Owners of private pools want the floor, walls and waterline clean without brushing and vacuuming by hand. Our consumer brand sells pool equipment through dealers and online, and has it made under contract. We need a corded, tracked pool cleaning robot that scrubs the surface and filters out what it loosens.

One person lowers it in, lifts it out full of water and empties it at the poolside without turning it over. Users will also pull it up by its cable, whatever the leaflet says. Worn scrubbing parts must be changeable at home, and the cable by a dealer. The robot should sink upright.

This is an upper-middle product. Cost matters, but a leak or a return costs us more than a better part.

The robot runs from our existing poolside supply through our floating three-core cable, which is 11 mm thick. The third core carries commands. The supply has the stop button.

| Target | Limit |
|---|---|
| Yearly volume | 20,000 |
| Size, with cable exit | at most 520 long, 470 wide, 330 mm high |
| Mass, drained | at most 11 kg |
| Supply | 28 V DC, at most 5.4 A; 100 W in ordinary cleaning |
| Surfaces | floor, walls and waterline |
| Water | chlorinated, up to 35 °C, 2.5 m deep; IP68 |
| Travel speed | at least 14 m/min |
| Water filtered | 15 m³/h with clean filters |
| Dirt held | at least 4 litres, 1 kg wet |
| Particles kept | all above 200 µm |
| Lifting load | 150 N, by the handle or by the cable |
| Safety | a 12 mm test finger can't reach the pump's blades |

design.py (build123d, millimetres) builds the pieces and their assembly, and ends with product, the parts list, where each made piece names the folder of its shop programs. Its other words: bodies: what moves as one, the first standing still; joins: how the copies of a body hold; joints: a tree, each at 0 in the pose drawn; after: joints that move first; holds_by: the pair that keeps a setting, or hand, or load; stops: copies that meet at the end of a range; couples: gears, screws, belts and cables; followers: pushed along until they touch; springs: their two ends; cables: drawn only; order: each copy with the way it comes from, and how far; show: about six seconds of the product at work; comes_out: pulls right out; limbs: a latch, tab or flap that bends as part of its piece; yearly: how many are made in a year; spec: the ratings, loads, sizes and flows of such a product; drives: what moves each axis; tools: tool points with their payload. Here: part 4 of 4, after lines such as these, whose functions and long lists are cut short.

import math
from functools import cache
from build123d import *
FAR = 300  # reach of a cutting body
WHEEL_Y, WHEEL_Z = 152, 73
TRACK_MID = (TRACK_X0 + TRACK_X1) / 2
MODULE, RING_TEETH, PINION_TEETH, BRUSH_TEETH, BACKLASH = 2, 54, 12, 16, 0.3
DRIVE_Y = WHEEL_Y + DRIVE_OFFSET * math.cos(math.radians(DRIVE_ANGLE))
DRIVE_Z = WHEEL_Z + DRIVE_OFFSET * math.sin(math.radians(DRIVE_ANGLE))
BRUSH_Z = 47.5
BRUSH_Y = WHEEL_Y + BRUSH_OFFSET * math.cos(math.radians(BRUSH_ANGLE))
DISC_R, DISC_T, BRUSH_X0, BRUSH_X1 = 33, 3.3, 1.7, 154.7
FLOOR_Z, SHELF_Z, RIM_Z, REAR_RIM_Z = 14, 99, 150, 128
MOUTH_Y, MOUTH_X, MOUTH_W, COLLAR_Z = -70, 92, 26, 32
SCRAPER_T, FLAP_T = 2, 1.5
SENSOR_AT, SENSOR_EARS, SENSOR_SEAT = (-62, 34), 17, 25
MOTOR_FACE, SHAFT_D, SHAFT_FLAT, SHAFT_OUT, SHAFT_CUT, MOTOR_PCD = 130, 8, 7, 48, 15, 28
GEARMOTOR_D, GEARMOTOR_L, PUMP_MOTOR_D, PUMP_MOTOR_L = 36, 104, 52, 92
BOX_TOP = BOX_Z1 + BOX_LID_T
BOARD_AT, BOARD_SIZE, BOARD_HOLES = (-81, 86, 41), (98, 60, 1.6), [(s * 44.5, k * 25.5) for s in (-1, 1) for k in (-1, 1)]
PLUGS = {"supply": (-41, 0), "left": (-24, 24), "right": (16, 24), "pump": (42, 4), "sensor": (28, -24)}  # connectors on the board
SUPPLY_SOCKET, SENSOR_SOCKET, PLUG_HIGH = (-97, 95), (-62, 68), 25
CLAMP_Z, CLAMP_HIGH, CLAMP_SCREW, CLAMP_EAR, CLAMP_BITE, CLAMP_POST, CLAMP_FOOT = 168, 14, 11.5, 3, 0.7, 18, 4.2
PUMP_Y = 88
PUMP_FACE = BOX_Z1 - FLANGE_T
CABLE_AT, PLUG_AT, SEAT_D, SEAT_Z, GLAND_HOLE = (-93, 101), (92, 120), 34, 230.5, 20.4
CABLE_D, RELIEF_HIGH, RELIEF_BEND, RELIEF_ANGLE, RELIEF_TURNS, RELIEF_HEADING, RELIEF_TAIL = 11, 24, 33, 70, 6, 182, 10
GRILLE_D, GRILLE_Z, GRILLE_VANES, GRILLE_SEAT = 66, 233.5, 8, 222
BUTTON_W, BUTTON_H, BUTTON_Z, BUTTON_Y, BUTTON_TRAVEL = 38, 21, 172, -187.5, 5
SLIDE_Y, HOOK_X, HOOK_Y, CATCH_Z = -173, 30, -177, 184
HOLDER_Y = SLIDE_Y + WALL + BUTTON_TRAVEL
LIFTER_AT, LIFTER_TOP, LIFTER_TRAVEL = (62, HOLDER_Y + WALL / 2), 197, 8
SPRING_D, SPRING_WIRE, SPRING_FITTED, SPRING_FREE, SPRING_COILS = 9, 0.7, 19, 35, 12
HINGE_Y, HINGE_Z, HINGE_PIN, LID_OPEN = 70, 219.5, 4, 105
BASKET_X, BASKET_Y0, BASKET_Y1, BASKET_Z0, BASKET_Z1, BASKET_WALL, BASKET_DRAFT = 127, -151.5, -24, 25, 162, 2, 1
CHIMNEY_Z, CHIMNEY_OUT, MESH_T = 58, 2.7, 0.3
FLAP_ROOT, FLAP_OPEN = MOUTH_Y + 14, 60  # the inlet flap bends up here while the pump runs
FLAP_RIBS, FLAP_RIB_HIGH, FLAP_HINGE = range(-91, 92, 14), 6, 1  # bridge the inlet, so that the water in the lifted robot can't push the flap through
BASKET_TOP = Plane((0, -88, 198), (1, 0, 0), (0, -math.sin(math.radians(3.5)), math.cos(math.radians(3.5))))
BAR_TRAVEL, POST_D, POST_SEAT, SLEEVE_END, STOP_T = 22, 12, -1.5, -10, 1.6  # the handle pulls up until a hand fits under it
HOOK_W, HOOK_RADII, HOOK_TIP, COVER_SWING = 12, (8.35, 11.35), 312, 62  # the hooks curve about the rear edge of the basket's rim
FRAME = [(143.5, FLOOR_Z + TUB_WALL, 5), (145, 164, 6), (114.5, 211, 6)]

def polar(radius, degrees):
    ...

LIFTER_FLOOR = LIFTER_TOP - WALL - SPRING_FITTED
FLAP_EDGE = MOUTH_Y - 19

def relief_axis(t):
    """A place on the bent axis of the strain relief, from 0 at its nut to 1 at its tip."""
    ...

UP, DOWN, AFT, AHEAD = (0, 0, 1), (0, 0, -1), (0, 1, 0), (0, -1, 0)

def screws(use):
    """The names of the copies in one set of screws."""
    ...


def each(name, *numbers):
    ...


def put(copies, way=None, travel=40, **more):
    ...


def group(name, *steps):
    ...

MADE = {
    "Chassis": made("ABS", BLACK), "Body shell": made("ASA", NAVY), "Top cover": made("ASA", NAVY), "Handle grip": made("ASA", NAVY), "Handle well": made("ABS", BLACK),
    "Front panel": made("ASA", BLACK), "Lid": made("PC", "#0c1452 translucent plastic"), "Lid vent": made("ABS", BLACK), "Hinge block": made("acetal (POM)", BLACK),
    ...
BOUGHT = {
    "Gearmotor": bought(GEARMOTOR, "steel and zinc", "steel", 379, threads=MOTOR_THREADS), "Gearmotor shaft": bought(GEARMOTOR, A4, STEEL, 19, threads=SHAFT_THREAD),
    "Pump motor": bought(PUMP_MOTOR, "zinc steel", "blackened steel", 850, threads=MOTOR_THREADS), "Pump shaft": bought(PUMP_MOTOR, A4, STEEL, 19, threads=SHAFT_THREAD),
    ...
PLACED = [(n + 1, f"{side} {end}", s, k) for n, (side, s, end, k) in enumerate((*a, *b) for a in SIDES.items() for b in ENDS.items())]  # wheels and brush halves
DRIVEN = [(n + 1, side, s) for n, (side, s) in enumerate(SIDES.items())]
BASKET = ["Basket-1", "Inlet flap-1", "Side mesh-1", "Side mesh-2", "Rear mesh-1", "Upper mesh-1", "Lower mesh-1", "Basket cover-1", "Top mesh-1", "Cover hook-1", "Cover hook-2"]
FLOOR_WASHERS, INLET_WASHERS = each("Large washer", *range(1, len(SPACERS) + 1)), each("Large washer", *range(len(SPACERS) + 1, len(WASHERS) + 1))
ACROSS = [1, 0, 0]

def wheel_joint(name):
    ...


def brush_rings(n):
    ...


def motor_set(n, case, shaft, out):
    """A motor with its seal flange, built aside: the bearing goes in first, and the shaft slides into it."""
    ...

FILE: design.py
def side_steps(n, s):
    """One side's running gear: brushes, side plate, gears, wheels and track."""
    out, inward, pair = (s, 0, 0), (-s, 0, 0), (2 * n - 1, 2 * n)
    steps = []
    for m in pair:
        steps += [group(f"brush {m}", put(f"Brush core-{m}"), put(f"Core bush-{m}", inward, 20), put(f"Brush end-{m}", out, 20), *(put(ring, in_place="opened") for ring in brush_rings(m))), put(f"@brush {m}", out, 190)]
    steps += [group(f"side {n}", put(f"Side plate-{n}"), put(each("Gear bush", *pair), inward, 20), put(f"Side panel-{n}", out, 20), put(screws("side panel")[4 * n - 4:4 * n], inward, 55)),
              put(f"@side {n}", out, 40), put(screws("side plate")[4 * n - 4:4 * n], out), put(each("Brush gear", *pair), out, 50), put(each("E-clip", *pair), DOWN, 15),
              put(f"Drive pinion-{n}", out, 25), put(f"Shaft screw-{n}", out, 20)]
    for m in pair:
        steps += [group(f"wheel {m}", put(f"Wheel-{m}"), put(f"Wheel bush-{m}", inward, 30)), put(f"@wheel {m}", out, 45)]
    return steps + [put(each("Wheel retainer", *pair), out, 20), put(screws("wheel")[2 * n - 2:2 * n], out, 30), put(f"Track-{n}", in_place="wound"), put(each("Wheel cap", *pair), out, 30)]


def on_board(x, y):
    return [BOARD_AT[0] + x, BOARD_AT[1] + y, BOARD_AT[2] + 9]


def lead(d, finish, *points):
    return {"d": d, "finish": finish, "through": [["frame", list(point), list(way)] for point, way in points]}


def slack_coil(x, y, z, radius, start):
    """A loose turn and a half in a lead, from the angle start downward."""
    return [((x + u, y + v, z - 5 * k), (-v, u, -3.2)) for k, (u, v) in enumerate(polar(radius, start + 90 * k) for k in range(7))]


def gearmotor_end(s):
    """A lead's last bend, up beside the pump motor and back into a gearmotor's socket."""
    x, y, r = s * (MOTOR_FACE - GEARMOTOR_L + 6), DRIVE_Y - GEARMOTOR_D / 2, 14
    return [((x + s * 2, y - 10, DRIVE_Z - 2 * r), AHEAD), ((x + s, y - 10 - r, DRIVE_Z - r), UP), ((x, y - 10, DRIVE_Z), AFT), ((x, y, DRIVE_Z), AFT)]


PLUG_TOP, PUMP_SOCKET = BOX_TOP + PLUG_HIGH, (PUMP_MOTOR_D / 2, PUMP_Y, PUMP_FACE - PUMP_MOTOR_L + 6)
RELIEF = [(tuple((place := Pos(*CABLE_AT, SEAT_Z) * relief_axis(t)).position), tuple(Plane(place).z_dir)) for t in (0, 0.5, 1)]

product = {
    "name": "Tracked pool cleaning robot",
    "yearly": 20000,
    "pieces": {**{name: {"folder": name.lower().replace(" ", "_"), **piece} for name, piece in MADE.items()}, **BOUGHT},
    "bodies": {
        "frame": ["Chassis-1"],
        **{f"{name} wheel": [f"Wheel-{n}", f"Wheel cap-{n}", f"Wheel bush-{n}"] for n, name, s, k in PLACED},
        **{f"{name} brush": [f"{piece}-{n}" for piece in ("Brush core", "Brush end", "Brush gear", "Core bush")] + brush_rings(n) for n, name, s, k in PLACED},
        **{f"{side} pinion": [f"{piece}-{n}" for piece in ("Drive pinion", "Gearmotor shaft", "Shaft screw", "Bearing inner ring")] for n, side, s in DRIVEN},
        "impeller": ["Impeller-1", "Pump shaft-1", "Shaft screw-3", "Bearing inner ring-3"],
        "lid": ["Lid-1", "Lid vent-1", "Hinge block-1", "Hinge block-2", *screws("lid vent"), *screws("hinge block")],
        "button": ["Button-1"],
        "lifter": ["Lid lifter-1", "Washer-1", *screws("lid lifter")],
        "basket": [*BASKET, *INLET_WASHERS, *screws("inlet flap"), *screws("cover hook")],
        "basket handle": ["Basket handle-1", *each("Stop washer", 1, 2), *screws("basket handle")],
        "fine filter": ["Foam frame-1", "Foam grid-1", "Filter foam-1", "Filter foam-2"],
    },

    "joins": [
        # Each bush is shut in by its flange, each brush end by its gear bush, each axle by its clips: their press fits only locate them.
        *([f"{a}-{n}", f"{b}-{n}", how] for n in (1, 2, 3, 4) for a, b, how in (("Wheel bush", "Wheel", "press"), ("Wheel cap", "Wheel", "snap"), ("Core bush", "Brush core", "press"), ("Brush end", "Brush core", "press"))),
        *([f"Gear bush-{n}", f"Side plate-{(n + 1) // 2}", "press"] for n in (1, 2, 3, 4)),
        *([piece, f"Seal flange-{n}", "press"] for n in (1, 2, 3) for piece in (f"Bearing outer ring-{n}", *each("Lip seal", 2 * n - 1, 2 * n))),
        *([ring, f"Brush core-{n}", "snap"] for n in (1, 2, 3, 4) for ring in brush_rings(n)),
        *([f"Bearing inner ring-{n + 1}", shaft, "glue"] for n, shaft in enumerate(("Gearmotor shaft-1", "Gearmotor shaft-2", "Pump shaft-1"))),  # a slip fit, with retaining compound
        *([f"Brush axle-{n}", f"Axle support-{n}", "press"] for n in (1, 2)),
        *([f"Hinge pin-{n}", "Top cover-1", "press"] for n in (1, 2)),
        *([f"Float-{n}", under, "glue"] for n, under in enumerate(("Chassis-1", "Float-1", "Chassis-1", "Float-3"), 1)),  # self-adhesive
        *([f"Top float-{n}", under, "glue"] for n, under in enumerate(("Top cover-1", "Top float-1", "Top cover-1", "Top float-3"), 1)),  # waterproof acrylic transfer tape
        *(["Basket-1", mesh, "overmould"] for mesh in BASKET[2:7]), ["Basket cover-1", "Top mesh-1", "overmould"],
        ["Basket cover-1", "Basket-1", "snap"], ["Foam grid-1", "Foam frame-1", "snap"], ["Blanking cap-1", "Top cover-1", "snap"],
    ],
    "joints": [
        *({"name": wheel_joint(name), "type": "hinge", "on": "frame", "moves": f"{name} wheel", "at": [s * TRACK_MID, k * WHEEL_Y, WHEEL_Z], "axis": ACROSS} for n, name, s, k in PLACED),
        *({"name": f"{name} brush", "type": "hinge", "on": "frame", "moves": f"{name} brush", "at": [s * BRUSH_X1 / 2, k * BRUSH_Y, BRUSH_Z], "axis": ACROSS} for n, name, s, k in PLACED),
        *({"name": f"{side} pinion", "type": "hinge", "on": "frame", "moves": f"{side} pinion", "at": [s * MOTOR_FACE, DRIVE_Y, DRIVE_Z], "axis": ACROSS} for n, side, s in DRIVEN),
        {"name": "impeller", "type": "hinge", "on": "frame", "moves": "impeller", "at": [0, PUMP_Y, PUMP_FACE], "axis": UP},
        {"name": "button", "type": "slide", "on": "frame", "moves": "button", "at": [0, SLIDE_Y, BUTTON_Z], "axis": AFT, "range": [0, BUTTON_TRAVEL]},
        {"name": "lid", "type": "hinge", "on": "frame", "moves": "lid", "at": [0, HINGE_Y, HINGE_Z], "axis": [-1, 0, 0], "range": [0, LID_OPEN], "after": {"button": BUTTON_TRAVEL}, "holds_by": ["Button-1", "Lid-1"]},
        {"name": "lifter", "type": "slide", "on": "frame", "moves": "lifter", "at": [*LIFTER_AT, LIFTER_FLOOR], "axis": UP, "range": [0, LIFTER_TRAVEL]},
        {"name": "basket", "type": "slide", "on": "frame", "moves": "basket", "at": [0, MOUTH_Y, BASKET_Z0], "axis": UP, "range": [0, 190], "after": {"button": BUTTON_TRAVEL, "lid": LID_OPEN}, "comes_out": True, "holds_by": "hand"},
        {"name": "basket handle", "type": "slide", "on": "basket", "moves": "basket handle", "at": tuple(BASKET_TOP.origin), "axis": UP, "range": [0, BAR_TRAVEL], "after": {"button": BUTTON_TRAVEL, "lid": LID_OPEN}, "holds_by": "hand"},
        {"name": "fine filter", "type": "slide", "on": "frame", "moves": "fine filter", "at": [0, 0, FRAME[0][1]], "axis": UP, "range": [0, 200], "after": {"button": BUTTON_TRAVEL, "lid": LID_OPEN}, "comes_out": True, "holds_by": "hand"},
    ],
    "stops": [{"joint": "button", "at": 0, "between": ["Button-1", "Front panel-1"]}, {"joint": "button", "at": BUTTON_TRAVEL, "between": ["Button-1", "Button holder-1"]},
              {"joint": "lid", "at": LID_OPEN, "between": ["Lid-1", "Strain relief-1"]},
              {"joint": "basket handle", "at": 0, "between": ["Basket handle-1", "Basket cover-1"]}, {"joint": "basket handle", "at": BAR_TRAVEL, "between": ["Stop washer-1", "Basket cover-1"]},
              {"joint": "basket", "at": 0, "between": ["Basket-1", "Chassis-1"]}, {"joint": "fine filter", "at": 0, "between": ["Foam frame-1", "Chassis-1"]}],
    "followers": [{"joint": "lifter", "between": ["Lid lifter-1", "Lid-1"], "toward": 1}],
    "limbs": [{"name": "inlet flap", "of": "Inlet flap-1", "box": [[-FAR, FLAP_EDGE - 1, -1], [FAR, FLAP_ROOT, FLAP_T + FLAP_RIB_HIGH + 1]], "at": [0, FLAP_ROOT, CHIMNEY_Z + FLAP_T], "axis": [-1, 0, 0], "range": [0, FLAP_OPEN]}],
    "couples": [
        *({"follows": f"{side} pinion", "drive": f"{side} track", "ratio": RING_TEETH / PINION_TEETH, "between": [f"Drive pinion-{n}", f"Wheel-{2 * n}"]} for n, side, s in DRIVEN),
        *({"follows": f"{side} front wheel", "drive": f"{side} track", "between": [f"Wheel-{2 * n - 1}", f"Wheel-{2 * n}"], "belt": f"Track-{n}"} for n, side, s in DRIVEN),
        *({"follows": f"{name} brush", "drive": wheel_joint(name), "ratio": RING_TEETH / BRUSH_TEETH, "between": [f"Brush gear-{n}", f"Wheel-{n}"]} for n, name, s, k in PLACED),
    ],
    "drives": [
        # 0.9 N m through 12:54 gives 3.6 N m at the wheel, and the driver's limit of 1.5 A gives 5.4. 180 rpm under load is 40 rpm, or 16 m/min at 400 mm a turn.
        *({"joint": f"{side} track", "by": [f"Gearmotor-{n}", f"Gearmotor shaft-{n}"], "rated": 3.6, "peak": 5.4, "speed": 240} for n, side, s in DRIVEN),
        {"joint": "impeller", "by": ["Pump motor-1", "Pump shaft-1"], "rated": 0.18, "peak": 0.4, "speed": 2800 * 6},
    ],
    "tools": [{"on": "Basket-1", "at": [0, MOUTH_Y, CHIMNEY_Z], "payload_kg": 1}],  # wet debris; an estimate
    "springs": [{"copy": "Spring-1", "from": ["frame", [0, HOLDER_Y, BUTTON_Z]], "to": ["button", [0, HOLDER_Y - SPRING_FITTED, BUTTON_Z]]},
                {"copy": "Spring-2", "from": ["frame", [*LIFTER_AT, LIFTER_FLOOR]], "to": ["lifter", [*LIFTER_AT, LIFTER_FLOOR + SPRING_FITTED]]}],
    # Rails. 28 V, 5.4 A (150 W) from the poolside box (a cabinet of its own, left out, whose button is the stop) by the floating cable, the supply plug and its socket to J1 and the 7 A fuse F1; 3.3 V, 0.2 A from U1.
    # Left gearmotor: U4 and J2, chopped at 1.5 A, with its Hall encoder. Right gearmotor: U5 and J3. Pump motor: Q1 and J4, 3 A, read at the shunt R4 by the amplifier U7, and chopped at 6.7 A by the comparator U6.
    # The motors get 24 V, a duty of 0.85. All three at their ratings draw 4.3 A, and with both tracks at their limit 5.1 A. The pump peaks only as it starts or jams, at a duty under 0.4, and then draws 2.7 A.
    # Infrared sensor: its plug and socket, then J5. Gyroscope: U3 on the board. Thermistor: R16 on the board. Commands: the cable's third core at 28 V, to J1.
    "cables": [
        lead(CABLE_D, "light grey rubber", ((*SUPPLY_SOCKET, PLUG_TOP), UP), ((*SUPPLY_SOCKET, CLAMP_Z + CLAMP_HIGH), UP), ((*CABLE_AT, SEAT_Z - RELIEF_TAIL), UP), *RELIEF, ((-152, 97, 281), (-0.9, -0.1, -0.45)), ((-190, 91, 255), (-0.78, -0.1, -0.62))),
        # The three leads from the box's cover are 240 long or more, so that they are plugged in with the cover held above the box.
        lead(5, "black rubber", ((*SUPPLY_SOCKET, BOX_TOP - 10), DOWN), *slack_coil(-114, 78, 114, 17, 90), ((-90, 81, 81), (0, 1, -0.1)), ((-109, 97, 74), (-1, -0.2, -0.4)), (on_board(*PLUGS["supply"]), DOWN)),
        lead(4, "red rubber", (on_board(*PLUGS["left"]), UP), ((-87, 112, 72), (1, 0.1, 0.3)), ((-50, 117, 80), ACROSS), *gearmotor_end(-1)),
        lead(4, "red rubber", (on_board(*PLUGS["right"]), UP), ((-49, 114, 67), (1, 0.2, 0.2)), ((8, 120, 78), ACROSS), *gearmotor_end(1)),
        lead(4, "red rubber", (on_board(*PLUGS["pump"]), UP), ((-38, 75, 66), AHEAD), ((-19, 58, 66), ACROSS), ((75, 58, 58), ACROSS), ((91, 73, 52), AFT), ((75, *PUMP_SOCKET[1:]), (-1, 0, 0)), (PUMP_SOCKET, (-1, 0, 0))),
        lead(4, "black rubber", ((*SENSOR_SOCKET, BOX_TOP - 9), DOWN), *slack_coil(-60, 88, 106, 16, 0), (on_board(*PLUGS["sensor"]), DOWN)),
        lead(4, "black rubber", ((*SENSOR_SOCKET, PLUG_TOP), UP), ((SENSOR_AT[0], 51, PLUG_TOP + 17), AHEAD), ((*SENSOR_AT, PLUG_TOP), DOWN), ((*SENSOR_AT, SENSOR_SEAT + 7), DOWN)),
    ],
    "order": [
        put("Chassis-1"), put(["Scraper-1", "Nose flap-1", *each("Drain flap", 1, 2)], DOWN, 20), put(FLOOR_WASHERS, DOWN, 20), put(screws("scraper") + screws("drain flap"), DOWN, 20),
        put("Infrared sensor-1", UP, 150), put(screws("sensor"), UP, 150), *(put(f"Float-{n}", path=[[inward, 0, 0], [0, 0, 90]]) for n, inward in enumerate((15, 15, -15, -15), 1)),
        *(step for n in (1, 2) for step in (group(f"axle {n}", put(f"Axle support-{n}"), put(f"Brush axle-{n}", ACROSS, 195)), put(f"@axle {n}", DOWN, 95))), put(screws("axle support"), UP, 70),
        group("lifter", put("Button holder-1"), put("Spring-2", UP, 25), put("Lid lifter-1", UP, 35), put("Washer-1", DOWN, 10), put(screws("lid lifter"), DOWN, 15)),
        group("front", put("Front panel-1"), put("Button-1", AFT, 30), put("Spring-1", AFT, 30), put("@lifter", AFT, 30), put(screws("button holder"), AFT, 25)),
        put("@front", AHEAD, 50), put(screws("front panel"), path=[[0, 30, 0], [0, 0, 95]]),
        *(motor_set(n, f"Gearmotor-{n}", f"Gearmotor shaft-{n}", (s, 0, 0)) for n, side, s in DRIVEN), motor_set(3, "Pump motor-1", "Pump shaft-1", UP),
        group("box cover", put("Box cover-1"), put("@motor 3", DOWN, 60), put("O-ring-3", UP, 45), put("Flange nut-3", UP), put(["Supply socket-1", "Sensor socket-1"], UP, 20), put(["Gland nut M20-2", "Gland nut M12-1"], DOWN, 15)),
        group("motor unit", put("Motor box-1"), put("Control board-1", UP, 110), put(screws("board"), UP, 110),
              *(step for n, side, s in DRIVEN for step in (put(f"@motor {n}", path=[[-s * 42.8, 0, 0], [0, 0, 60]]), put(f"O-ring-{n}", (s, 0, 0), 45), put(f"Flange nut-{n}", (s, 0, 0)))),
              put("Box seal-1", UP, 10), put("@box cover", UP, 110), put(screws("box cover"), UP), put("Impeller-1", UP), put("Shaft screw-3", UP), put("Duct-1", UP, 60), put(screws("duct"), UP, 70)),
        put("@motor unit", UP, 150), put(["Supply plug-1", "Sensor plug-1"], UP, 40), put("Cable clamp-1", AFT, 25), put("Cable clamp-2", AHEAD, 25),
        *(put(screw, way, 20) for screw, way in zip(screws("cable clamp"), (AFT, AHEAD))), put(screws("clamp foot"), UP, 20), put("Handle well-1", UP, 70), put(screws("handle well"), UP, 60),
        group("fine filter", put("Foam frame-1"), put("Filter foam-1", AHEAD), put("Filter foam-2", AHEAD), put("Foam grid-1", AHEAD, 15)), put("@fine filter", UP, 200),
        group("basket cover", put("Top mesh-1"), put("Basket cover-1", UP, 50), put("Basket handle-1", UP, 45), put(each("Stop washer", 1, 2), DOWN, 45), put(screws("basket handle"), DOWN, 45),
              put(each("Cover hook", 1, 2), DOWN, 65), put(screws("cover hook"), UP, 20)),
        group("basket", put("Basket-1"), *(put(mesh, path=[[*inward, 0], [0, 0, 140]]) for mesh, inward in zip(BASKET[2:7], ((-8, 0), (8, 0), (0, -8), (0, 8), (0, 8)))),
              put("Inlet flap-1", UP, 110), put(INLET_WASHERS, UP, 120), put(screws("inlet flap"), UP, 120),
              put("@basket cover", UP, 30, turn={"at": [0, BASKET_Y1, BASKET_Z1], "axis": [-1, 0, 0], "angle": COVER_SWING})), put("@basket", UP, 190),
        group("lid", put("Lid-1"), put("Lid vent-1", DOWN, 70), put(screws("lid vent"), DOWN, 70)),
        # The supply plug passes the cable seat's hole and its nut before it is plugged in. The top slides down the cable, and the strain relief's dome is tightened last.
        group("top", put("Top cover-1"), put("Hinge pin-1", (-1, 0, 0), 28), put("Hinge pin-2", ACROSS, 28),
              put("@lid", path=[[0, -6, 0], [0, 0, 80]]), put(each("Hinge block", 1, 2), DOWN, 60), put(screws("hinge block"), DOWN, 60), put(["Grille-1", "Handle grip-1"], DOWN, 75), put(screws("grille") + screws("handle grip"), DOWN, 75),
              put(["Strain relief-1", "Blanking cap-1"], UP, 20), put("Gland nut M20-1", DOWN, 65),
              *(put(each("Top float", n, n + 2), path=[[0, -1, 0], [0, 0, -70]]) for n in (1, 2)), put("Body shell-1", DOWN, 60), put(screws("top cover"), DOWN, 100)),
        *(step for n, side, s in DRIVEN for step in side_steps(n, s)), put(screws("motor unit"), DOWN, 20),
        put("@top", UP, 140, aside={"Button-1": [0, BUTTON_TRAVEL, 0]}), put(screws("shell"), DOWN, 160), put(screws("shell rear"), AFT, 50),
    ],
    "show": [
        {"move": {"left track": 360, "right track": 360, "impeller": 2880, "inlet flap": FLAP_OPEN}, "seconds": 2, "steady": True},
        {"move": {"left track": 540, "right track": 180, "impeller": 4320}, "seconds": 1, "steady": True},
        {"move": {"button": BUTTON_TRAVEL, "inlet flap": 0}, "seconds": 0.3}, {"move": {"lid": LID_OPEN}, "seconds": 1}, {"move": {"basket handle": BAR_TRAVEL}, "seconds": 0.2},
        {"move": {"basket": 170}, "seconds": 0.8}, {"move": {"basket": 0}, "seconds": 0.6}, {"move": {"basket handle": 0}, "seconds": 0.2}, {"move": {"lid": 0}, "seconds": 0.8}, {"move": {"button": 0}, "seconds": 0.2},
    ],
    "spec": {"size": [420, 460, None], "grams": 9700, "volts": 28, "watts": 100, "ip": 68,
             "loads": [{"on": on, "newtons": 150, "way": UP} for on in ("Handle grip-1", "Cable clamp-1")],  # lifted out with water still in it, by the handle or by the cable
             "flows": [{"of": "water", "bar": 0.05, "in": [0, MOUTH_Y, FLOOR_Z + 3], "out": [0, PUMP_Y + 26, GRILLE_SEAT + 3], "open": {"inlet flap": FLAP_OPEN}}]},
}
